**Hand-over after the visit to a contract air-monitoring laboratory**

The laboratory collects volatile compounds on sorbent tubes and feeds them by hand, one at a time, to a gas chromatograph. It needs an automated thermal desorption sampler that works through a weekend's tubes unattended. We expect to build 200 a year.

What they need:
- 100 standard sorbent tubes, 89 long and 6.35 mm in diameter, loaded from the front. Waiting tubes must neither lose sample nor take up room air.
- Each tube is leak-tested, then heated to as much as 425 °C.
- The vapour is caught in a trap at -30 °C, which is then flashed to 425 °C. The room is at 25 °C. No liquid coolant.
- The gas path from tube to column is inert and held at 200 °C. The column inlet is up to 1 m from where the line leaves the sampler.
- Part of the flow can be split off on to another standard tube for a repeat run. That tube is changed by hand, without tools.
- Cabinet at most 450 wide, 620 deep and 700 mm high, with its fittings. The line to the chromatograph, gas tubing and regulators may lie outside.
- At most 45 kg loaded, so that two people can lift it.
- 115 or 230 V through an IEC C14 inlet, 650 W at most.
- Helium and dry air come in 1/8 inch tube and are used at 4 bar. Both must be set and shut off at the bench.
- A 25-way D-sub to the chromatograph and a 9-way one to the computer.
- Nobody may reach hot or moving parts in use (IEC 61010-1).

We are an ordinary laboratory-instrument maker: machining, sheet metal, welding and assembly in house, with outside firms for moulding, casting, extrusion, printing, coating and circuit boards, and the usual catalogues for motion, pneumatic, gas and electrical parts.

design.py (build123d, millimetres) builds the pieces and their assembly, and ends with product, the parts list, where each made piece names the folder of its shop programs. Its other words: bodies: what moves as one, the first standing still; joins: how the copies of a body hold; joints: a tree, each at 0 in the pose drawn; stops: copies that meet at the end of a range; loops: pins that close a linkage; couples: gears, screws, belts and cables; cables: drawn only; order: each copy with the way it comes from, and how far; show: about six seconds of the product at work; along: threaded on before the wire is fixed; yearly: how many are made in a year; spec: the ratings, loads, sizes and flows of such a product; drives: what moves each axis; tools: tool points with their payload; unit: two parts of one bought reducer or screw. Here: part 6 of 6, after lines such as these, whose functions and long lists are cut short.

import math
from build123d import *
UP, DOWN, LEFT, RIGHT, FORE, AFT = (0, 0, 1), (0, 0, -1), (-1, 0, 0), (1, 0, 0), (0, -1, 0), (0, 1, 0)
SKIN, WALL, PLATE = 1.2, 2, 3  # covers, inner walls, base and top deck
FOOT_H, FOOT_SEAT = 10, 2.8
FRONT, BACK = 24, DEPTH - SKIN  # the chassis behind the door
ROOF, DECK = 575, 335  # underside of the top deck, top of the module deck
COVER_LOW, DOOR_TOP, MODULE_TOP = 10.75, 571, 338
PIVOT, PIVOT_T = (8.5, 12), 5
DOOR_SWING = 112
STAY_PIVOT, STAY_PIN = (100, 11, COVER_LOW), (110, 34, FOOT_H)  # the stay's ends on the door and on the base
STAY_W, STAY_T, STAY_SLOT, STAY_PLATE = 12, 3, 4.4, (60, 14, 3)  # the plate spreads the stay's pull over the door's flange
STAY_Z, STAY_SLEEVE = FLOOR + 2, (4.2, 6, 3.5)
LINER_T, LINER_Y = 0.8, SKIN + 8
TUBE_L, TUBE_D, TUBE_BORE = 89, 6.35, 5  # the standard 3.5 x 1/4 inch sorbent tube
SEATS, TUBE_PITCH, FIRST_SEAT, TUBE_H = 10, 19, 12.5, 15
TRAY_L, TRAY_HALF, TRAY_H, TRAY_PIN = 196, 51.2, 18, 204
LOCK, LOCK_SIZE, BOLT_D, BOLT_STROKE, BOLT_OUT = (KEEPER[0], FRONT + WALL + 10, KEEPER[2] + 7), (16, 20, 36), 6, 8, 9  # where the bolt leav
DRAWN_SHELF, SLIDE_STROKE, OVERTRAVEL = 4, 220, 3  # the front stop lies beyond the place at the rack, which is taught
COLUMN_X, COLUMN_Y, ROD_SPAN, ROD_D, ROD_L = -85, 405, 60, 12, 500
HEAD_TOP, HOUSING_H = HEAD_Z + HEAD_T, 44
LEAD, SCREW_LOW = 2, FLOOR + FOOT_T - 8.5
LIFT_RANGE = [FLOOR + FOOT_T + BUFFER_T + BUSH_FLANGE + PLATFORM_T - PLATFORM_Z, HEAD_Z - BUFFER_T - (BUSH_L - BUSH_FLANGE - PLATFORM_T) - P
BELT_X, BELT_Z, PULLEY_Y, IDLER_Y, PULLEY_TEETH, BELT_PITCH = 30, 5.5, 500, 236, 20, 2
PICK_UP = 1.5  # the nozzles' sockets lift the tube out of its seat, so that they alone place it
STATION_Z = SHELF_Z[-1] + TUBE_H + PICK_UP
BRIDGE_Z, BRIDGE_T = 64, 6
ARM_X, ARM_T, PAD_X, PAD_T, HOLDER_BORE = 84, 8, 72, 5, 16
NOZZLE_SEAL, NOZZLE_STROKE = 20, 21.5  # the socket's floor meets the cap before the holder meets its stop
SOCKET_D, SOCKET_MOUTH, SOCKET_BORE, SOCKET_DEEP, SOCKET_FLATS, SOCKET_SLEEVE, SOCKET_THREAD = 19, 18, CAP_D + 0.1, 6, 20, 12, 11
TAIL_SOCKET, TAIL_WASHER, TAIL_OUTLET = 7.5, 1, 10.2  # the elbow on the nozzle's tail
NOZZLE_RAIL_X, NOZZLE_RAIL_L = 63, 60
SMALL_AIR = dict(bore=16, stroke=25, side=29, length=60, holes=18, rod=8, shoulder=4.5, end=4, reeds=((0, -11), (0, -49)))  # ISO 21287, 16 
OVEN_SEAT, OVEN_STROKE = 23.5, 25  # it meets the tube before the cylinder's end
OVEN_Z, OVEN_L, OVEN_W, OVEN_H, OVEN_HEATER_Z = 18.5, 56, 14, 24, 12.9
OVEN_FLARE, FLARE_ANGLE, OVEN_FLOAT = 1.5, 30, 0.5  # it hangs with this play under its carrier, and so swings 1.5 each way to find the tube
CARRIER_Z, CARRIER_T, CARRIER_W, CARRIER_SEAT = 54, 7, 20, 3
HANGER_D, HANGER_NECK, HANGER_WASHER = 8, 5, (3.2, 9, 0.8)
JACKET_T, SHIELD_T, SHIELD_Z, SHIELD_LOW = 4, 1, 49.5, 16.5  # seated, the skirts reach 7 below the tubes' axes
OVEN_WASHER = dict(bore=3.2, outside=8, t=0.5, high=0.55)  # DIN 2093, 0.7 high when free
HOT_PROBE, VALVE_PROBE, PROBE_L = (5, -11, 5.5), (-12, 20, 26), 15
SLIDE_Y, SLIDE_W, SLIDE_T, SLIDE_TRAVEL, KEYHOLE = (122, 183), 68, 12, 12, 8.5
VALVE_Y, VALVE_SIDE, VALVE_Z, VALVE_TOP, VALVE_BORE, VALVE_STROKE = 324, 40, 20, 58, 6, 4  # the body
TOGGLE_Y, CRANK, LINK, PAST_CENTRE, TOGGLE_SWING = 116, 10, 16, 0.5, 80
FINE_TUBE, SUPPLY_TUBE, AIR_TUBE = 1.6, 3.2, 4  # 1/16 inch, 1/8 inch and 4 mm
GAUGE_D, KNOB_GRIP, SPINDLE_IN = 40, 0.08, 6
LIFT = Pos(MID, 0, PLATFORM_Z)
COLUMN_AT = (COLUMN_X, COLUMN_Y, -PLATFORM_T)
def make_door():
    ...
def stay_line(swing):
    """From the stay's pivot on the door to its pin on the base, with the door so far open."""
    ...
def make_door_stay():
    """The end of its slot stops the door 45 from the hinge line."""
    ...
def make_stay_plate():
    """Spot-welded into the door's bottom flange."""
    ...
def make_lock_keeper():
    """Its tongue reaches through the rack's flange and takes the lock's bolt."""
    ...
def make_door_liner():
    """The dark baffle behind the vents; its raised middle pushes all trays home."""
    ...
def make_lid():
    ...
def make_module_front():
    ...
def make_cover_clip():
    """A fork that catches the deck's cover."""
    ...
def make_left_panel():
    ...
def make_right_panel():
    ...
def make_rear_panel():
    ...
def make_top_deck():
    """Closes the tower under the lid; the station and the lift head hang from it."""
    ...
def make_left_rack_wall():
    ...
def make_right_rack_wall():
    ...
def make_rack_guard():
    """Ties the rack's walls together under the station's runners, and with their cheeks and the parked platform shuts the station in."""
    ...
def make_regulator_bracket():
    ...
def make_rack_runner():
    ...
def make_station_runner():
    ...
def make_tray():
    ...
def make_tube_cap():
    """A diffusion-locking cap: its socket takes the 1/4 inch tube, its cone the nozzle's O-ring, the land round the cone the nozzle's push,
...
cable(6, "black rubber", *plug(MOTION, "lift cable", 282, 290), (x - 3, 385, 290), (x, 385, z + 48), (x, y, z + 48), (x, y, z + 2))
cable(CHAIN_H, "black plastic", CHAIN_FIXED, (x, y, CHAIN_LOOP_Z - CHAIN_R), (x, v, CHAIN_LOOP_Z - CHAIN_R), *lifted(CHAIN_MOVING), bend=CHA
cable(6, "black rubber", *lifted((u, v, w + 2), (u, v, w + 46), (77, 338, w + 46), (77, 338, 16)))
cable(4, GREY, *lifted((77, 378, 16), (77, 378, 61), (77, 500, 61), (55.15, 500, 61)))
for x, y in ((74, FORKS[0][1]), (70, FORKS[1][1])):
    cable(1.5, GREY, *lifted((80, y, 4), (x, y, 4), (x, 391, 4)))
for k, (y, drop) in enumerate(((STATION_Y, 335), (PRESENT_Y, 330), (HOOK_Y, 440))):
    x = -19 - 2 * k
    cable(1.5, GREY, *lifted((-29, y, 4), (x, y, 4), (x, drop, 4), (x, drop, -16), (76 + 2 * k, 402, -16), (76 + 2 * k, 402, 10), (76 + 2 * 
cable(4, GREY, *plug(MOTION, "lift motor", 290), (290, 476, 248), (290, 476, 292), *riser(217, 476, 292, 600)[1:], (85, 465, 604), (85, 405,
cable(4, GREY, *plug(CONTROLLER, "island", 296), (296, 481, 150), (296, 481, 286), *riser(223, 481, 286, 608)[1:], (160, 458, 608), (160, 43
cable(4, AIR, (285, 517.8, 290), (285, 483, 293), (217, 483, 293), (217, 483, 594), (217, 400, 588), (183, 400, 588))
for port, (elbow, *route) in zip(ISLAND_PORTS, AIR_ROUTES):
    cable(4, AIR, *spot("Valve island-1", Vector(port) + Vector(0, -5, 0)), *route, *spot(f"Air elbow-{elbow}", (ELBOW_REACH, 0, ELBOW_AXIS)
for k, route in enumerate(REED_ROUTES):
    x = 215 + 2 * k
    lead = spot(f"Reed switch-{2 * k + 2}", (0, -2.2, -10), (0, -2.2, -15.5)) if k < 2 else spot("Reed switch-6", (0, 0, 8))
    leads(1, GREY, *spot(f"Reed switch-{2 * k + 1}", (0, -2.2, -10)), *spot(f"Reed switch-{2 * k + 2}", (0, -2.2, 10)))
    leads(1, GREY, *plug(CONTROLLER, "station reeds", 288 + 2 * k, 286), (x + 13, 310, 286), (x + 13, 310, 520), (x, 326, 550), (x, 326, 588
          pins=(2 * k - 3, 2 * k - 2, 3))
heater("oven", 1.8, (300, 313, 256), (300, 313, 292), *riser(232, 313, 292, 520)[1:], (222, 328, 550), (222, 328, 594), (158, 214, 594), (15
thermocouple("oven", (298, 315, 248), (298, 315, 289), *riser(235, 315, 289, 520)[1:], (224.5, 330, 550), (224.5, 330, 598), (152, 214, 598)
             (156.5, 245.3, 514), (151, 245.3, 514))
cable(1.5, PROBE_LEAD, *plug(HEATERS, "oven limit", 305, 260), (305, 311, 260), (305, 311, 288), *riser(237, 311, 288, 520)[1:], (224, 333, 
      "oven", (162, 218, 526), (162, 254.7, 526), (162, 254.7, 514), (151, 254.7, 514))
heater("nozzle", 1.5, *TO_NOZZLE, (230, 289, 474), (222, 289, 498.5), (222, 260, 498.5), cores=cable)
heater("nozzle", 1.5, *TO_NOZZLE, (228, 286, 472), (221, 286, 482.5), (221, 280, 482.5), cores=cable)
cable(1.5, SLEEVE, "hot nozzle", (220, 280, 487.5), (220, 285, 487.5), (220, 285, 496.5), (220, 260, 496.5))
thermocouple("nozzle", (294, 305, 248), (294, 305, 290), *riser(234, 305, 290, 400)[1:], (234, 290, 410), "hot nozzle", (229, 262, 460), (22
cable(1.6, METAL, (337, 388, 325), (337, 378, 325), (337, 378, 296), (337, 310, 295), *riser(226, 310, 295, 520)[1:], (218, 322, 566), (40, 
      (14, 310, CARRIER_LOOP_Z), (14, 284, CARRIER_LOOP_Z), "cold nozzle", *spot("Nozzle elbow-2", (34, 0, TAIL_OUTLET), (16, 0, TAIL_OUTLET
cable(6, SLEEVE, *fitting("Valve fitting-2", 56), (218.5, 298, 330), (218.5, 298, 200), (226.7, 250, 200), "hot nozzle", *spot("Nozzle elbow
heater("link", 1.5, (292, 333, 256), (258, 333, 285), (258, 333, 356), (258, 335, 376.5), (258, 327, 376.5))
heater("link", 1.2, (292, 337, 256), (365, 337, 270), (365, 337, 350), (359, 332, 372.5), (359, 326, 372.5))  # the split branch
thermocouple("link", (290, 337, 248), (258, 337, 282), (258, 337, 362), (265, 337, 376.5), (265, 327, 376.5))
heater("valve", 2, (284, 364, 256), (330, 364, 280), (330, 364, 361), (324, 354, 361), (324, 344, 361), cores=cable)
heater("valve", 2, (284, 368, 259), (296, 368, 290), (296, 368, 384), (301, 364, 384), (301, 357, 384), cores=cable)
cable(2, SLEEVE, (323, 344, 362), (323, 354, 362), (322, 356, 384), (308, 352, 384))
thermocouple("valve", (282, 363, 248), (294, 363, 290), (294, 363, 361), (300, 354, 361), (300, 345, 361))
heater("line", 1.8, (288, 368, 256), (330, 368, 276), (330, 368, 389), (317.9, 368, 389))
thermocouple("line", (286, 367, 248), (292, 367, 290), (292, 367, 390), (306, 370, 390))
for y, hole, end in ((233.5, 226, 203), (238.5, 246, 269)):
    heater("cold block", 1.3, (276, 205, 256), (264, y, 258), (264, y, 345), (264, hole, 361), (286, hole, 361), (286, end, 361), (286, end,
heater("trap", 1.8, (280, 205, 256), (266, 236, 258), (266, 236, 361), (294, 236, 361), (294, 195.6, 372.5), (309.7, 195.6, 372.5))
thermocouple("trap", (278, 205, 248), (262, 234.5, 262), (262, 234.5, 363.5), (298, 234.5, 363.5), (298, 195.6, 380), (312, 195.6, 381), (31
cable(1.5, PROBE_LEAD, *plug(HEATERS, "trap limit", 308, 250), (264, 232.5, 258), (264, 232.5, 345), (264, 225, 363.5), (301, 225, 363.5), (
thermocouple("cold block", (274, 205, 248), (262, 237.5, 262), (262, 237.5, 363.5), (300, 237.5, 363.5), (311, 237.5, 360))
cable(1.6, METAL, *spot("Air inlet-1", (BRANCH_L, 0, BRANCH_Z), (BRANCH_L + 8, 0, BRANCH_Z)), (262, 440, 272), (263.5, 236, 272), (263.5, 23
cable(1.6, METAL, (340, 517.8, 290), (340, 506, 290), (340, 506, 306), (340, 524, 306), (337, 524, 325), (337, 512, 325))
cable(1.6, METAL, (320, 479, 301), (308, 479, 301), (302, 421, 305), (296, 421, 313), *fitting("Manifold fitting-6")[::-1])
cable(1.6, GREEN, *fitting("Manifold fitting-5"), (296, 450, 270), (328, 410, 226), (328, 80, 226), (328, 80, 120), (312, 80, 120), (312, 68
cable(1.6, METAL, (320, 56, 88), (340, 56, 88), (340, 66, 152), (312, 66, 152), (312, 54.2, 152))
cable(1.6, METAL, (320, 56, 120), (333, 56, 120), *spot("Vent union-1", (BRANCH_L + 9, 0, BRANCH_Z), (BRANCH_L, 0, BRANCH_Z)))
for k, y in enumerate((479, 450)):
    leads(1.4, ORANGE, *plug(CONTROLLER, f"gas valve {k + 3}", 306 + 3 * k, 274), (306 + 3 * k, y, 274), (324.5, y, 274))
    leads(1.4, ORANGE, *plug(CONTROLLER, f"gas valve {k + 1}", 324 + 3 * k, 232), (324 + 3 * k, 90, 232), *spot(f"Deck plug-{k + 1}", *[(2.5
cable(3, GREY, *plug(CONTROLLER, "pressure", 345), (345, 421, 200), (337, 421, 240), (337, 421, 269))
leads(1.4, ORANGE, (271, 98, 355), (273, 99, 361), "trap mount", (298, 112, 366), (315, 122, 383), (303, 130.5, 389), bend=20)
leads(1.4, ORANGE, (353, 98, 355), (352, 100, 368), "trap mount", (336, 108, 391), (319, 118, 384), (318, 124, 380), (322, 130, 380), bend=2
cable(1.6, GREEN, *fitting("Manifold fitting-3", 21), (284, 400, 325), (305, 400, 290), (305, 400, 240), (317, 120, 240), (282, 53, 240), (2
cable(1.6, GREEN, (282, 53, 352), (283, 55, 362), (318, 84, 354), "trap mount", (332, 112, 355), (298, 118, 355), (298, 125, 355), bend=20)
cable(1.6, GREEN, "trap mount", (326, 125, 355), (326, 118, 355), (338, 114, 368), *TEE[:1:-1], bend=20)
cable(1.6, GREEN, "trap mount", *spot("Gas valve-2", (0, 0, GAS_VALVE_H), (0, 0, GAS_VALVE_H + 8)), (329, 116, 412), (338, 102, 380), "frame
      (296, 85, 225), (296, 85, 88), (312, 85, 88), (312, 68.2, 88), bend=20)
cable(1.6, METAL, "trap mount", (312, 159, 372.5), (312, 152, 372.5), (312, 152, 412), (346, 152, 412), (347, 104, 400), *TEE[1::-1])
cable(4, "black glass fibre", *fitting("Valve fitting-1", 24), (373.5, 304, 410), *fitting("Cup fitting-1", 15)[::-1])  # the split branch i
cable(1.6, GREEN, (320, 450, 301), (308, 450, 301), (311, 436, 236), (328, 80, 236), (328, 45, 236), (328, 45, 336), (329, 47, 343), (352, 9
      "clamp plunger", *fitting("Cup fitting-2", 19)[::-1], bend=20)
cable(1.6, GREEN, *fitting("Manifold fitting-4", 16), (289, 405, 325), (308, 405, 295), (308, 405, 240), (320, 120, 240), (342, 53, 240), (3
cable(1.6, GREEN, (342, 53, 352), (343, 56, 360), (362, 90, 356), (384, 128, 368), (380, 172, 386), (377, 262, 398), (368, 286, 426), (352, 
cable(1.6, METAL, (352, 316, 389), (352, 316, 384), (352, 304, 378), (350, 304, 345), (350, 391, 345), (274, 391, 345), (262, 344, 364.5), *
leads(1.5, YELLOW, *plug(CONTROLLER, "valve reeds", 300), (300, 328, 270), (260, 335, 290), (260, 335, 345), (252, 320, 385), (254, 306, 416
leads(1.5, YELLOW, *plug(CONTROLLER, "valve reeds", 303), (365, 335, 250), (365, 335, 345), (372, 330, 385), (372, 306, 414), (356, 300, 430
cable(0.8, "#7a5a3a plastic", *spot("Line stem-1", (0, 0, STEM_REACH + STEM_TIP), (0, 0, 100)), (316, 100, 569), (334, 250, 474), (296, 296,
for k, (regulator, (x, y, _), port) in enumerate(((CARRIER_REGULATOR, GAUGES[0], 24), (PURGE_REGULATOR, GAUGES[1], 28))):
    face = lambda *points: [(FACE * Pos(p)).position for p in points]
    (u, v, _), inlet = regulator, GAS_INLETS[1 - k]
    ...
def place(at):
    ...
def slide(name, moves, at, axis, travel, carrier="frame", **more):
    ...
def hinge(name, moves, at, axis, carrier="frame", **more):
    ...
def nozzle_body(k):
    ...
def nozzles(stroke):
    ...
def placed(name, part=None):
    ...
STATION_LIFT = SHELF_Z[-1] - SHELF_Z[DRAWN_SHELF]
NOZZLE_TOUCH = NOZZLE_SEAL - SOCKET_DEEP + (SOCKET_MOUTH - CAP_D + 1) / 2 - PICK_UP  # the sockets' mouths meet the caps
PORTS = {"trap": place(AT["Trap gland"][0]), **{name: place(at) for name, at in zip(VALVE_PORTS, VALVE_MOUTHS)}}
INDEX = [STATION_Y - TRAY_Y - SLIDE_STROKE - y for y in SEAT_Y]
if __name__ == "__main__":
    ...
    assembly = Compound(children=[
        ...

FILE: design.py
        *placed("Belt", make_belt()),  # Belt
        *placed("Belt jaw", make_belt_jaw()),  # Belt jaw
        *placed("Belt jaw screw"),  # Belt jaw screw
        *placed("Ball bush", make_ball_bush()),  # Ball bush
        *placed("Bush screw"),  # Bush screw
        *placed("Lead screw", make_lead_screw()),  # Lead screw
        *placed("Lead nut", make_lead_nut()),  # Lead nut
        *placed("Lead nut screw"),  # Lead nut screw
        *placed("Lift foot", make_lift_foot()),  # Lift foot
        *placed("Lift head", make_lift_head()),  # Lift head
        *placed("Buffer ring", make_buffer_ring()),  # Buffer ring
        *placed("Guide rod", make_sleeve(0, ROD_D, ROD_L)),  # Guide rod
        *placed("Rod screw"),  # Rod screw
        *placed("Outer ring", make_sleeve(12.6, 22, 7)),  # Outer ring
        *placed("Inner ring", make_sleeve(8, 12.5, 7)),  # Inner ring
        *placed("Lock nut"),  # Lock nut
        *placed("Coupling", make_coupling()),  # Coupling
        *placed("Motor housing", make_motor_housing()),  # Motor housing
        *placed("Lift motor", make_stepper(48)),  # Lift motor
        *placed("Lift motor shaft", make_stepper_shaft()),  # Lift motor shaft
        *placed("Lift motor screw"),  # Lift motor screw
        *placed("Lift foot screw"),  # Lift foot screw
        *placed("Left rack wall", make_left_rack_wall()),  # Left rack wall
        *placed("Left rack nut"),  # Left rack nut
        *placed("Left runner screw"),  # Left runner screw
        *placed("Left fan screw"),  # Left fan screw
        *placed("Right rack wall", make_right_rack_wall()),  # Right rack wall
        *placed("Right rack nut"),  # Right rack nut
        *placed("Right runner screw"),  # Right runner screw
        *placed("Right fan screw"),  # Right fan screw
        *placed("Rack runner", make_rack_runner()),  # Rack runner
        *placed("Station runner", make_station_runner()),  # Station runner
        *placed("Stop pin"),  # Stop pin
        *placed("Key post"),  # Key post
        *placed("Rack guard", make_rack_guard()),  # Rack guard
        *placed("Guard nut"),  # Guard nut
        *placed("Guard screw"),  # Guard screw
        *placed("Tower fan", make_fan(40, 10, 32, 3.2)),  # Tower fan
        *placed("Door magnet", make_stud_can(12, FRONT - LINER_Y - LINER_T, 4, 6)),  # Door magnet
        *placed("Door switch", make_door_switch()),  # Door switch
        *placed("Door switch nut"),  # Door switch nut
        *placed("Door lock", make_door_lock()),  # Door lock
        *placed("Door bolt", make_door_bolt()),  # Door bolt
        *placed("Lock screw"),  # Lock screw
        *placed("Rack screw"),  # Rack screw
        *placed("Station plate", make_station_plate()),  # Station plate
        *placed("Nozzle rail", make_rail(NOZZLE_RAIL_L)),  # Nozzle rail
        *placed("Nozzle carriage", make_carriage()),  # Nozzle carriage
        *placed("Nozzle rail screw"),  # Nozzle rail screw
        *placed("Cylinder foot", make_cylinder_foot()),  # Cylinder foot
        *placed("Cylinder foot screw"),  # Cylinder foot screw
        *placed("Station cylinder", make_cylinder(SMALL_AIR, 3.3)),  # Station cylinder
        *placed("Station piston", make_piston_rod(SMALL_AIR)),  # Station piston
        *placed("Nozzle cylinder screw"),  # Nozzle cylinder screw
        *placed("Oven cylinder screw"),  # Oven cylinder screw
        *placed("Air elbow", make_push_in_elbow()),  # Air elbow
        *placed("Reed switch", make_reed_switch()),  # Reed switch
        *placed("Reed switch screw"),  # Reed switch screw
        *placed("Nozzle holder", make_nozzle_holder()),  # Nozzle holder
        *placed("Holder screw"),  # Holder screw
        *placed("Pull screw"),  # Pull screw
        *placed("Nozzle bush", make_flanged_bush(SOCKET_SLEEVE + 0.05, HOLDER_BORE - 0.05, 5, 20, 2)),  # Nozzle bush
        *placed("Nozzle washer", make_sleeve(SOCKET_SLEEVE + 0.2, 20, 2)),  # Nozzle washer
        *placed("Nozzle socket", make_nozzle_socket()),  # Nozzle socket
        *placed("Nozzle", make_nozzle()),  # Nozzle
        *placed("Nozzle seal"),  # Nozzle seal
        *placed("Nozzle nut"),  # Nozzle nut
        *placed("Nozzle heater block", make_nozzle_heater_block()),  # Nozzle heater block
        *placed("Nozzle heater", make_sleeve(0, 5.97, 20)),  # Nozzle heater
        *placed("Nozzle heater screw"),  # Nozzle heater screw
        *placed("Nozzle cut-out", make_stud_can(14, 13, 4, 5)),  # Nozzle cut-out
        *placed("Nozzle elbow", make_nozzle_elbow()),  # Nozzle elbow
        *placed("Elbow washer", make_sleeve(2.5, 6.8, TAIL_WASHER)),  # Elbow washer
        *placed("Oven block", make_oven_block()),  # Oven block
        *placed("Oven heater", make_sleeve(0, 6.47, 50)),  # Oven heater
        *placed("Oven heater screw"),  # Oven heater screw
        *placed("Oven spacer", make_sleeve(3.3, 7, SHIELD_Z - SHIELD_T - OVEN_Z - OVEN_H)),  # Oven spacer
        *placed("Oven jacket", make_oven_jacket()),  # Oven jacket
        *placed("Oven shield", make_oven_shield()),  # Oven shield
        *placed("Shield spacer", make_flanged_bush(3.3, HANGER_NECK, HANGER_T + OVEN_FLOAT + CARRIER_SEAT, HANGER_D, HANGER_T)),  # Shield spacer
        *placed("Hanger washer", make_sleeve(*HANGER_WASHER)),  # Hanger washer
        *placed("Oven washer", make_disc_spring(**OVEN_WASHER)),  # Oven washer
        *placed("Oven carrier", make_oven_carrier()),  # Oven carrier
        *placed("Oven screw"),  # Oven screw
        *placed("Oven rod"),  # Oven rod
        *placed("Oven bush", make_flanged_bush(6.05, 8.04, 6, 12, 1)),  # Oven bush
        *placed("Thermocouple", make_sleeve(0, 1.5, PROBE_L)),  # Thermocouple
        *placed("Oven stud"),  # Oven stud
        *placed("Station fan bracket", make_station_fan_bracket()),  # Station fan bracket
        *placed("Station fan", make_fan(40, 10, 32, 3.2)),  # Station fan
        *placed("Station fan screw"),  # Station fan screw
        *placed("Station bracket screw"),  # Station bracket screw
        *placed("Top deck", make_top_deck()),  # Top deck
        *placed("Top deck nut"),  # Top deck nut
        *placed("Roof grommet", make_grommet(20, 16, PLATE)),  # Roof grommet
        *placed("Valve island", make_valve_island()),  # Valve island
        *placed("Island screw"),  # Island screw
        *placed("Station spacer", make_sleeve(5.3, 10, ROOF - STATION_Z - BRIDGE_Z - BRIDGE_T)),  # Station spacer
        *placed("Station screw"),  # Station screw
        *placed("Head spacer", make_sleeve(5.3, 10, ROOF - HEAD_TOP)),  # Head spacer
        *placed("Head screw"),  # Head screw
        *placed("Left panel", make_left_panel()),  # Left panel
        *placed("Left panel nut"),  # Left panel nut
        *placed("Right panel", make_right_panel()),  # Right panel
        *placed("Rear panel", make_rear_panel()),  # Rear panel
        *placed("Panel screw"),  # Panel screw
        *placed("Rear screw"),  # Rear screw
        *placed("Mains inlet", make_mains_inlet()),  # Mains inlet
        *placed("Inlet screw"),  # Inlet screw
        *placed("Inlet nut"),  # Inlet nut
        *placed("Serial port", make_d_sub(25)),  # Serial port
        *placed("Chromatograph port", make_d_sub(47)),  # Chromatograph port
        *placed("Port screw"),  # Port screw
        *placed("Air inlet", make_bulkhead_union(SUPPLY_TUBE, AIR_TUBE, FINE_TUBE)),  # Air inlet
        *placed("Gas inlet", make_bulkhead_union(SUPPLY_TUBE, FINE_TUBE)),  # Gas inlet
        *placed("Gas inlet nut"),  # Gas inlet nut
        *placed("Tray", make_tray()),  # Tray
        *placed("Sorbent tube", make_sleeve(TUBE_BORE, TUBE_D, TUBE_L)),  # Sorbent tube
        *placed("Tube cap", make_tube_cap()),  # Tube cap
        *placed("Cap insert", make_cap_insert()),  # Cap insert
        *placed("Cap seal"),  # Cap seal
        *placed("Waiting sample", make_capped_tube()),  # Waiting sample
        *placed("Door", make_door()),  # Door
        *placed("Door liner", make_door_liner()),  # Door liner
        *placed("Weld bush", make_sleeve(4, 8, LINER_Y - SKIN)),  # Weld bush
        *placed("Liner screw"),  # Liner screw
        *placed("Lock keeper", make_lock_keeper()),  # Lock keeper
        *placed("Keeper screw"),  # Keeper screw
        *placed("Door bush", make_flanged_bush(4.05, 5.5, 4, 9.5, COVER_LOW - FOOT_H)),  # Door bush
        *placed("Door spacer", make_sleeve(4.2, 9, 3)),  # Door spacer
        *placed("Stay plate", make_stay_plate()),  # Stay plate
        *placed("Stay sleeve", make_sleeve(*STAY_SLEEVE)),  # Stay sleeve
        *placed("Door stay", make_door_stay()),  # Door stay
        *placed("Stay washer"),  # Stay washer
        *placed("Stay screw"),  # Stay screw
        *placed("Stay pin"),  # Stay pin
        *placed("Module front", make_module_front()),  # Module front
        *placed("Cover clip", make_cover_clip()),  # Cover clip
        *placed("Clip screw"),  # Clip screw
        *placed("Clip nut"),  # Clip nut
        *placed("Lid", make_lid()),  # Lid
        *placed("Lid screw"),  # Lid screw
        *placed("Thumb screw", make_thumb_screw()),  # Thumb screw
        *placed("Transfer line", make_transfer_line()),  # Transfer line
        *placed("Line stem", make_line_stem()),  # Line stem
        *placed("Line disc", make_line_disc()),  # Line disc
        *placed("Disc nut"),  # Disc nut
        *placed("Regulator bracket", make_regulator_bracket()),  # Regulator bracket
        *placed("Gauge", make_gauge()),  # Gauge
        *placed("Gauge dial", make_gauge_dial()),  # Gauge dial
        *placed("Gauge pointer", make_gauge_pointer()),  # Gauge pointer
        *placed("Gauge ring", make_sleeve(GAUGE_D, 45, 5)),  # Gauge ring
        *placed("Carrier regulator", make_panel_valve(28, 50, 12, 10, 6)),  # Carrier regulator
        *placed("Carrier spindle", make_spindle(10, 6)),  # Carrier spindle
        *placed("Purge regulator", make_panel_valve(36, 50, 28, 10, 12)),  # Purge regulator
        *placed("Purge spindle", make_spindle(10, 12)),  # Purge spindle
        *placed("Toggle valve", make_panel_valve(14, 28, 10, 12, 5)),  # Toggle valve
        *placed("Toggle spindle", make_spindle(12, 5)),  # Toggle spindle
        *placed("Carrier nut", make_hex_nut(12, 17, 7)),  # Carrier nut
        *placed("Purge nut", make_sleeve(28, 38, 7)),  # Purge nut
        *placed("Toggle valve nut", make_hex_nut(10, 17, 7)),  # Toggle valve nut
        *placed("Carrier knob", make_knob(20, 28, 6, 8)),  # Carrier knob
        *placed("Purge knob", make_knob(29, 35, 12, 10)),  # Purge knob
        *placed("Valve lever", make_valve_lever()),  # Valve lever
    ])

product = {
    "name": "Automated thermal desorber",
    "yearly": 200,
    "pieces": PIECES,
    "joins": JOINS,
    "bodies": {
        "frame": ["Base-1"],
        "lift": copies("Platform", "Lift runner", "Lift runner screw", "Slide rail", "Slide rail screw", "Slide stop", "Eye", "Fork sensor", "Sensor screw", "Junction", "Junction screw", "Motor bracket",
                       "Slide motor", "Slide motor screw", "Motor bracket screw", "Idler hub", "Idler screw", "Belt", "Ball bush", "Bush screw", "Lead nut", "Lead nut screw",
                       "Chain bracket", "Chain bracket screw", "Chain end-2", *some("Chain end screw", (3, 4))),
        "lift screw": copies("Lead screw", "Inner ring", "Lock nut", "Coupling", "Lift motor shaft"),
        "slide": [copy for copy in copies("Slide carriage", "Hook", "Hook pin", "Hook screw", "Belt jaw", "Belt jaw screw", "Tray-1", "Sorbent tube", "Tube cap", "Cap insert", "Cap seal") if copy not in SAMPLE],
        "sample": SAMPLE,
        "pulley": copies("Slide motor shaft", "Pulley", "Pulley screw"),
        "idler": copies("Idler wheel"),
        "hot nozzle": nozzle_body(1) + copies("Nozzle heater block", "Nozzle heater", "Nozzle heater screw", "Thermocouple-2", "Nozzle cut-out"),
        "cold nozzle": nozzle_body(2) + copies("Nozzle nut"),
        "oven": copies("Station piston-3", "Oven carrier", "Oven rod", "Oven stud", "Oven shield", "Shield spacer", "Oven jacket", "Oven spacer", "Oven washer", "Oven screw", "Oven block", "Oven heater",
                       "Hanger washer", "Oven heater screw", "Thermocouple-1", "Thermocouple-4"),
        "valve": copies("Valve piston", "Stem coupling", "Stem pin", "Valve stem", "Stem seal"),
        "door": copies("Door", "Door liner", "Weld bush", "Liner screw", "Lock keeper", "Keeper screw", "Door bush", "Stay plate", "Stay sleeve", "Stay washer", "Stay screw"),
        "door bolt": copies("Door bolt"),
        "door stay": copies("Door stay"),
        "clamp lever": copies("Toggle lever", "Toggle grip"),
        "clamp link": copies("Toggle link"),
        "clamp plunger": copies("Toggle plunger", "Split cup", "Split seal-2", "Cup fitting-2"),
        "trap mount": copies("Trap slide", "Trap post", "Trap post screw", "Trap connector", "Trap seal-2", "Trap nut", "Gas valve", "Gas valve coil", "Vent tube", "Vent tee"),
        **{name: [moving, *grip] for name, (moving, _, *grip) in SETTINGS.items()},
    },

    "joints": [
        slide("lift", "lift", LIFT * Pos(COLUMN_AT), UP, LIFT_RANGE),
        hinge("lift screw", "lift screw", BEARINGS[1], UP),
        slide("index", "slide", AT["Slide carriage"][0], AFT, (-SLIDE_STROKE - OVERTRAVEL, 0), "lift"),
        slide("sample", "sample", where(SAMPLE[0]), UP, (0, PICK_UP), "slide", lifts_off=True),  # its weight keeps it in the tray's seat
        hinge("pulley", "pulley", PULLEY, UP, "lift"),
        hinge("idler", "idler", IDLER, UP, "lift"),
        slide("hot nozzle", "hot nozzle", AT["Nozzle carriage"][0], LEFT, (0, NOZZLE_STROKE)),
        slide("cold nozzle", "cold nozzle", AT["Nozzle carriage"][1], RIGHT, (0, NOZZLE_STROKE)),
        slide("oven", "oven", OVEN_CYLINDER, DOWN, (0, OVEN_STROKE)),
        slide("valve", "valve", VALVE_CYLINDER, DOWN, (0, VALVE_STROKE)),
        hinge("door", "door", Pos(*PIVOT, COVER_LOW), DOWN, range=[0, DOOR_SWING], holds_by="hand", after={"door bolt": BOLT_STROKE}),  # shut, the magnet holds it
        slide("door bolt", "door bolt", Pos(LOCK), UP, (0, BOLT_STROKE)),
        hinge("door stay", "door stay", AT["Door stay"][0], UP, "door"),
        hinge("clamp", "clamp lever", TOGGLE, RIGHT, range=[0, TOGGLE_SWING], holds_by="hand"),  # shut, the disc springs keep it past centre on its stop
        hinge("clamp knee", "clamp link", TOGGLE * Pos(0, CRANK, -PAST_CENTRE), RIGHT, "clamp lever"),
        slide("clamp plunger", "clamp plunger", TOGGLE, AFT, (toggle_travel(TOGGLE_SWING), 0.1)),
        slide("trap mount", "trap mount", AT["Trap post"][0], AFT, (-SLIDE_TRAVEL, 0), holds_by=["Slide screw-1", "Trap slide-1"], lifts_off=True),  # at the front its keyholes pass the screws' heads
        *[hinge(name, name, where(moving), axis_of(moving), holds_by=[moving, fixed], **({"range": [0, 90]} if "tap" in name else {})) for name, (moving, fixed, *_) in SETTINGS.items()],
    ],
    "loops": [{"between": ["clamp link", "clamp plunger"], "at": place(TOGGLE * Pos(0, CRANK + LINK, 0)), "axis": list(RIGHT)},
              {"between": ["door stay", "frame"], "type": "slot", "at": [*STAY_PIN[:2], STAY_Z + STAY_T / 2], "axis": list(UP), "along": list(stay_line(0).normalized())}],
    "couples": [
        {"follows": "lift screw", "drive": "lift", "ratio": -360 / LEAD, "between": ["Lead screw-1", "Lead nut-1"], "unit": True},
        {"follows": "pulley", "drive": "index", "ratio": -360 / (PULLEY_TEETH * BELT_PITCH), "between": ["Pulley-1", "Belt jaw-1"], "belt": "Belt-1"},
        {"follows": "idler", "drive": "pulley", "between": ["Idler wheel-1", "Pulley-1"], "belt": "Belt-1"},
    ],
    "stops": [{"joint": joint, "at": at, "between": [a, b]} for joint, at, a, b in (
        ("lift", LIFT_RANGE[0], "Ball bush-1", "Buffer ring-1"), ("lift", LIFT_RANGE[1], "Ball bush-1", "Buffer ring-3"),
        ("index", -SLIDE_STROKE - OVERTRAVEL, "Hook-1", "Slide stop-1"), ("index", 0, "Hook-1", "Slide stop-2"), ("sample", 0, SAMPLE[1], "Tray-1"),
        ("hot nozzle", 0, "Station piston-1", "Station cylinder-1"), ("hot nozzle", NOZZLE_STROKE, "Nozzle holder-1", "Cylinder foot-1"),
        ("cold nozzle", 0, "Station piston-2", "Station cylinder-2"), ("cold nozzle", NOZZLE_STROKE, "Nozzle holder-2", "Cylinder foot-2"),
        ("oven", 0, "Station piston-3", "Station cylinder-3"), ("oven", OVEN_STROKE, "Station piston-3", "Station cylinder-3"),
        ("valve", 0, "Valve stem-1", "Actuator shelf-1"), ("valve", VALVE_STROKE, "Valve stem-1", "Valve body-1"),
        ("door", 0, "Door liner-1", "Door magnet-1"), ("door", DOOR_SWING, "Door stay-1", "Stay pin-1"),
        ("door bolt", 0, "Door bolt-1", "Door lock-1"), ("door bolt", BOLT_STROKE, "Door bolt-1", "Door lock-1"),
        ("clamp", 0, "Toggle lever-1", "Toggle base-1"), ("clamp", TOGGLE_SWING, "Split cup-1", "Toggle base-1"),
        ("trap mount", 0, "Trap slide-1", "Slide screw-1"), ("trap mount", -SLIDE_TRAVEL, "Trap slide-1", "Fan bracket screw-1"))],
    "drives": [{"joint": joint, "by": [fixed, moving], "rated": rated, "peak": peak, "speed": speed} for joint, fixed, moving, rated, peak, speed in (
        ("lift", "Lift motor-1", "Lift motor shaft-1", 120, 200, 30), ("index", "Slide motor-1", "Slide motor shaft-1", 20, 26, 50),
        ("hot nozzle", "Station cylinder-1", "Station piston-1", 54, 60, 20), ("cold nozzle", "Station cylinder-2", "Station piston-2", 54, 60, 20),
        ("oven", "Station cylinder-3", "Station piston-3", 36, 40, 30), ("valve", "Valve cylinder-1", "Valve piston-1", 85, 94, 10),  # air at 4 bar, the oven's at 2
        ("door bolt", "Door lock-1", "Door bolt-1", 1.5, 2, 100))],
    "tools": [{"on": "Hook-1", "at": place(TRAYS[0] * Pos(0, TRAY_L / 2, TUBE_H)), "payload_kg": 0.5}],
    "cables": CABLES,
    "order": ORDER,
    "show": [
        {"move": {"door bolt": BOLT_STROKE}, "seconds": 0.1},
        {"move": {"door": 100}, "seconds": 0.6},
        {"move": {"index": -SLIDE_STROKE}, "seconds": 0.6},
        {"move": {"index": 0}, "seconds": 0.6},
        {"move": {"lift": STATION_LIFT}, "seconds": 1},
        {"move": {"index": INDEX[-1]}, "seconds": 0.6},
        {"move": nozzles(NOZZLE_TOUCH), "seconds": 0.3},
        {"move": {**nozzles(NOZZLE_TOUCH + PICK_UP), "sample": PICK_UP}, "seconds": 0.1},
        {"move": nozzles(NOZZLE_SEAL), "seconds": 0.1},
        {"move": {"oven": OVEN_SEAT}, "seconds": 0.4},
        {"move": {"oven": 0, "valve": VALVE_STROKE}, "seconds": 0.4},
        {"move": nozzles(NOZZLE_TOUCH + PICK_UP), "seconds": 0.1},
        {"move": {**nozzles(NOZZLE_TOUCH), "sample": 0}, "seconds": 0.1},
        {"move": {**nozzles(0), "valve": 0}, "seconds": 0.3},
        {"move": {"index": 0}, "seconds": 0.5},
        {"move": {"lift": 0, "door": 0}, "seconds": 0.8},
        {"move": {"door bolt": 0}, "seconds": 0.1},
    ],
    "spec": {
        "grams": 38500, "volts": 230, "watts": 650,
        "hot": {"Oven heater-1": 425, "Trap heater-1": 425, "Nozzle heater-1": 200, "Valve heater-1": 200},
        "flows": [{"of": "helium", "bar": 4, "in": PORTS[inlet], "out": PORTS[outlet], "open": {"valve": opened}, "shut": {"valve": VALVE_STROKE - opened}, "bore": 0.7}
                  for inlet, outlet, opened in (("link", "trap", 0), ("bypass", "line", 0), ("trap", "line", VALVE_STROKE))],
    },
}
